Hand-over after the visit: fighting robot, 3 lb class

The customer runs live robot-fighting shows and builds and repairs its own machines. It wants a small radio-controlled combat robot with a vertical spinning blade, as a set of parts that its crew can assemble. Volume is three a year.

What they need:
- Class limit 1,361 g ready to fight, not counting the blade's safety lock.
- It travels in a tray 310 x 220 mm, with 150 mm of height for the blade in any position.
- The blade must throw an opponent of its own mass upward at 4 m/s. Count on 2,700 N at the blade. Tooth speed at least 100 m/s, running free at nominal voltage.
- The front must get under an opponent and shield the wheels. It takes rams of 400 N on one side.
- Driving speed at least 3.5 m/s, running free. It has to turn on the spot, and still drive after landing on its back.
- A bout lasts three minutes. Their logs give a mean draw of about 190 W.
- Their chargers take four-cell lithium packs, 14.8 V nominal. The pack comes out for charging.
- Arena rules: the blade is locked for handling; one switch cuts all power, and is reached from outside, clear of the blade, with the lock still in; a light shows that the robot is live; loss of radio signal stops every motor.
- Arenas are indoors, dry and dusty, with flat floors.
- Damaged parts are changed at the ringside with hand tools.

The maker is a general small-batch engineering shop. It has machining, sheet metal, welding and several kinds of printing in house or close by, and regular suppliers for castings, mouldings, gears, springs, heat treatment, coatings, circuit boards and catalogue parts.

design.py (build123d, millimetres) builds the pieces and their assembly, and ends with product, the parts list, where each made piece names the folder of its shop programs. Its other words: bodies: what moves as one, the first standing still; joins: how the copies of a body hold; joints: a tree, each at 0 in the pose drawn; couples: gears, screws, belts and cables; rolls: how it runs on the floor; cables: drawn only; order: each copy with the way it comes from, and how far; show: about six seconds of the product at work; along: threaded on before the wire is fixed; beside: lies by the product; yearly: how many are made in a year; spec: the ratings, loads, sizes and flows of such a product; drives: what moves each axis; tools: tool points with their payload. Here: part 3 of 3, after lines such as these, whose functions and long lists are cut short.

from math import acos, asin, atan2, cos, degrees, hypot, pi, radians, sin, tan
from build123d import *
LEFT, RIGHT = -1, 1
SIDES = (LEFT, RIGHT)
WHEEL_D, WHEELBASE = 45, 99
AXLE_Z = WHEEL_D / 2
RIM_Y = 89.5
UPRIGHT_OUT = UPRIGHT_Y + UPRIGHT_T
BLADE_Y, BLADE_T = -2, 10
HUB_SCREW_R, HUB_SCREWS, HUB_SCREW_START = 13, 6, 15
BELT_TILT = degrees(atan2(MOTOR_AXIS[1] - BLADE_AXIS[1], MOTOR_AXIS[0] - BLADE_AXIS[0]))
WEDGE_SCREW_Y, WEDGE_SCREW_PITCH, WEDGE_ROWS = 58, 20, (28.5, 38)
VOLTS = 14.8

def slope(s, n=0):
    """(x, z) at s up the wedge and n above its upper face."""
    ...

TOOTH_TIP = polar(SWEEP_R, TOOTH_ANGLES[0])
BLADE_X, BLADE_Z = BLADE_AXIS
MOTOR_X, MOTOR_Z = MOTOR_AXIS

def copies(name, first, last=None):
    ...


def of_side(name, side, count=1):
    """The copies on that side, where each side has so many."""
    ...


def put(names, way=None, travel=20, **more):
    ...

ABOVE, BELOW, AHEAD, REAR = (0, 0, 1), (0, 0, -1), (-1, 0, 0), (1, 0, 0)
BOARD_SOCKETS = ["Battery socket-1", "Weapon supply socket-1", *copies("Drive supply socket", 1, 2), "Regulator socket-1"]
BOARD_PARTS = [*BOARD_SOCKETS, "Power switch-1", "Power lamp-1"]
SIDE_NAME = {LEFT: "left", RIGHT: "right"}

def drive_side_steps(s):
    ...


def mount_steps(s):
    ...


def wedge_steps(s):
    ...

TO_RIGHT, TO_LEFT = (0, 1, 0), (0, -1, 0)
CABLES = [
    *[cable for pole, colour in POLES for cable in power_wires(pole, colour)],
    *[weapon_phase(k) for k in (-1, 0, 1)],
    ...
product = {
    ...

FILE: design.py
    "joins": [
        # The inserts are knurled and melted in, and are drawn at the size of their holes
        *[[insert, "Tub-1", "press"] for insert in copies("Insert M3", 1, 24)],
        ["Insert M3-25", "Left mount-1", "press"], ["Insert M3-26", "Right mount-1", "press"],
        *[[insert, f"{SIDE_NAME[s].capitalize()} mount-1", "press"] for s in SIDES for insert in of_side("Insert M4", s, 5)],
        *[[nut, "Tub-1", "snap"] for nut in copies("Axle nut", 1, 2)],
        # Retaining compound keeps washers and spacers in their sockets
        ["Outer spacer-1", "Left upright-1", "glue"], ["Thrust washer-1", "Outer spacer-1", "glue"], ["Thrust washer-2", "Right upright-1", "glue"],
        *[[of_side("Axle spacer", s, 2)[0], "Tub-1", "glue"] for s in SIDES],
        # The bearings are pressed against shoulders
        *[[bearing, "Hub pulley-1", "press"] for bearing in copies("Weapon bearing", 1, 2)],
        *[[bearing, *of_side("Front core", s), "press"] for s in SIDES for bearing in of_side("Wheel bearing outer", s, 2)],
        *[[f"{end} tyre-{k}", f"{end} core-{k}", "overmould"] for end in ("Front", "Rear") for k in (1, 2)],
        *[[foam, "Battery-1", "glue"] for foam in copies("Long pad", 1, 4) + copies("End pad", 1, 2)],  # self-adhesive
        *[[name, "Bottom plate-1", "glue"] for name in ("Weapon controller-1", "Drive controller-1", "Drive controller-2", "Receiver-1", "Regulator-1")],  # foam tape, which peels off
        ["Cushion-1", "Left mount-1", "glue"], ["Cushion-2", "Right mount-1", "glue"],
        *[[name, "Power board-1", "solder"] for name in BOARD_PARTS],
        # The plugs hold by their sprung contacts and pull out by hand
        *[[name.replace("socket", "plug"), name, "press"] for name in BOARD_SOCKETS],
        *[[f"Drive plug-{k}", f"Drive controller-{k}", "press"] for k in (1, 2)], ["Weapon plug-1", "Weapon controller-1", "press"],
        *[[name, "Receiver-1", "press"] for name in copies("Servo plug", 1, 4)],
    ],
    "joints": [
        {"name": "blade", "type": "hinge", "on": "frame", "moves": "blade", "at": [BLADE_X, 0, BLADE_Z], "axis": [0, 1, 0]},
        {"name": "weapon rotor", "type": "hinge", "on": "frame", "moves": "weapon rotor", "at": [MOTOR_X, UPRIGHT_OUT, MOTOR_Z], "axis": [0, 1, 0]},
        *[{"name": f"{SIDE_NAME[s]} {end} wheel", "type": "hinge", "on": "frame", "moves": f"{SIDE_NAME[s]} {end} wheel", "at": [x, s * RIM_Y, AXLE_Z], "axis": [0, -1, 0]}
          for s in SIDES for end, x in (("rear", WHEELBASE), ("front", 0))],
    ],
    "couples": [
        # The motor drives the blade. The cam sets the belt to 60 N a side, and the four motor screws, which a key reaches past the pulley, then
        # clamp it; the slots take up 2.4 of belt length each way. The drum slips from 0.8 N m at rest and 0.5 at full speed
        {"follows": "weapon rotor", "drive": "blade", "between": ["Motor pulley-1", "Hub pulley-1"], "belt": "Weapon belt-1"},
        *[{"follows": f"{SIDE_NAME[s]} front wheel", "drive": f"{SIDE_NAME[s]} rear wheel", "between": of_side("Front core", s) + of_side("Rear core", s), "belt": of_side("Drive belt", s)[0]} for s in SIDES],
    ],
    # Blade: 2100 rpm/V x 14.8 V / 1.87 = 16,650 rpm, 111 m/s at the tooth; 25 A give 0.2 N m, and the 40 A limit 0.32.
    # Wheels: 1500 rpm/V x 14.8 V / 13.5 = 1,640 rpm, 3.9 m/s; 4.5 A give 0.3 N m, and the 8 A limit 0.55.
    "drives": [
        {"joint": "blade", "by": ["Weapon motor stator-1", "Weapon motor rotor-1"], "rated": 0.2, "peak": 0.32, "speed": 99900},
        *[{"joint": f"{SIDE_NAME[s]} rear wheel", "by": of_side("Gearmotor", s) + of_side("Gearmotor shaft", s), "rated": 0.3, "peak": 0.55, "speed": 9840} for s in SIDES],
    ],
    "tools": [{"on": "Blade-1", "at": [BLADE_X + TOOTH_TIP[0], BLADE_Y - BLADE_T / 2, BLADE_Z + TOOTH_TIP[1]], "payload_kg": 0}],  # the tooth strikes, and carries nothing
    "rolls": {"along": [-1, 0, 0], "wheels": [[f"{SIDE_NAME[s]} {end} wheel", of_side(f"{end.capitalize()} tyre", s)[0]] for s in SIDES for end in ("rear", "front")]},
    "cables": CABLES,
    "order": [
        put("Tub-1"), put(copies("Insert M3", 1, 8), ABOVE), put(copies("Insert M3", 9, 16) + copies("Mount nut", 1, 4), BELOW),
        put(copies("Insert M3", 17, 20), (0, LEFT, 0)), put(copies("Insert M3", 21, 24), (0, RIGHT, 0)),
        *[put(of_side("Axle nut", s), path=[[-10.5, 0, 0], [0, 0, 30]]) for s in SIDES],
        put("Bottom plate-1", BELOW), put(copies("Belly screw", 1, 8), BELOW),
        *mount_steps(LEFT), *mount_steps(RIGHT),
        {"group": "right upright", "steps": [put("Right upright-1"), put("Thrust washer-2", TO_LEFT)]},
        {"group": "uprights", "steps": [put("Left upright-1"), put(["Outer spacer-1", *copies("Cross tie", 1, 2)], TO_RIGHT), put("Thrust washer-1", TO_RIGHT),
                                        put(copies("Tie screw", 1, 2), TO_LEFT), put("@right upright", TO_RIGHT), put(copies("Tie screw", 3, 4), TO_RIGHT)]},
        put("@uprights", ABOVE, 45), put(copies("Foot screw", 1, 6), BELOW),
        {"group": "board", "steps": [put("Power board-1"), put(BOARD_PARTS, AHEAD)]},
        put("@board", ABOVE, 40), put(["Weapon controller-1", *copies("Drive controller", 1, 2), "Receiver-1", "Regulator-1"], ABOVE, 40),
        put([name.replace("socket", "plug") for name in BOARD_SOCKETS[1:]], path=[[-8.5, 0, 0], [0, 0, 30]]), put(copies("Servo plug", 1, 4), ABOVE, 35),
        *drive_side_steps(LEFT), *drive_side_steps(RIGHT), put([*copies("Drive plug", 1, 2), "Weapon plug-1"], ABOVE, 35),
        put(["Weapon motor stator-1", "Weapon motor rotor-1"], TO_RIGHT, 35), put(copies("Weapon motor screw", 1, 4), TO_LEFT),
        put("Belt cam-1", TO_RIGHT, 35), put("Cam screw-1", TO_RIGHT, 35), put("Pulley spacer-1", TO_LEFT, 30),
        put("Motor pulley-1", TO_LEFT, 20), put("Pulley set screw-1", (-sin(radians(BELT_TILT)), 0, cos(radians(BELT_TILT)))),
        {"group": "rotor", "steps": [put("Hub pulley-1"), put("Weapon bearing-1", TO_LEFT), put("Weapon bearing-2", TO_RIGHT),
                                     put("Blade-1", TO_LEFT), put(copies("Blade screw", 1, HUB_SCREWS), TO_LEFT)]},
        # The rotor comes in 8 behind its place, where the belt passes the pulley's flange. The motor stands at the front of its slots,
        # so the belt is still slack when the shaft goes in
        put("@rotor", path=[[8, 0, 0], [0, 0, 105]]), put("Weapon belt-1", in_place="wound"), put("Weapon shaft-1", TO_LEFT, 60),
        *[step for s in SIDES for step in (put(of_side("Retainer", s), (0, s, 0)), put(of_side("Shaft screw", s) + of_side("Retainer screw", s, 2), (0, s, 0)))],
        *wedge_steps(LEFT), *wedge_steps(RIGHT),
        {"group": "battery", "steps": [put("Battery-1"), *[put(f"Long pad-{k + 1}", (round(sin(k * pi / 2)), 0, round(cos(k * pi / 2)))) for k in range(4)],
                                       *[put(of_side("End pad", s), (0, s, 0)) for s in SIDES]]},
        put("@battery", ABOVE, 40), put("Battery plug-1", path=[[-8.5, 0, 0], [0, 0, 35]]),
        put("Top plate-1", path=[[0, 0, 3], [145, 0, 0]]), put(copies("Deck screw", 1, 8), ABOVE), put("Lock pin-1", ABOVE),
    ],
    "beside": ["Lock pin-1"],

    "show": [{"move": {"blade": 720}, "seconds": 1.5}, {"move": {"blade": 2160, "roll": 200}, "seconds": 2, "steady": True},
             {"move": {"blade": 3240, "roll": 0}, "seconds": 1.5, "steady": True}, {"move": {"blade": 3600}, "seconds": 1}],
    "spec": {"grams": 1358, "size": [194, 278, 121],  # the class limit is 1,361 g, without the lock pin; the robot's own mass is an estimate
             # A three-minute match: 120 s at full blade speed (175 W against the air), ten spin-ups of 0.2 Wh and 30 W of driving
             # take 9.3 of the pack's 12.6 Wh
             "volts": VOLTS, "watts": 190, "run_hours": 0.05,
             # A hit that throws an opponent of 1.36 kg at 4 m/s, and a ram on one wedge. The hit sets the skids on the floor after 1 mm:
             # by then each front tyre bears about 400 N, and each toe has rocked up by 1.3 under about 250 N. The skids take the rest
             "loads": [{"on": "Blade-1", "newtons": 2700, "way": [0, 0, -1], "at": [BLADE_X, BLADE_Y - BLADE_T / 2, BLADE_Z]},
                       {"on": "Left wedge-1", "newtons": 400, "way": [1, 0, 0], "at": [slope(WEDGE_ROWS[0])[0], -WEDGE_SCREW_Y, slope(WEDGE_ROWS[0])[1]]}]},
}
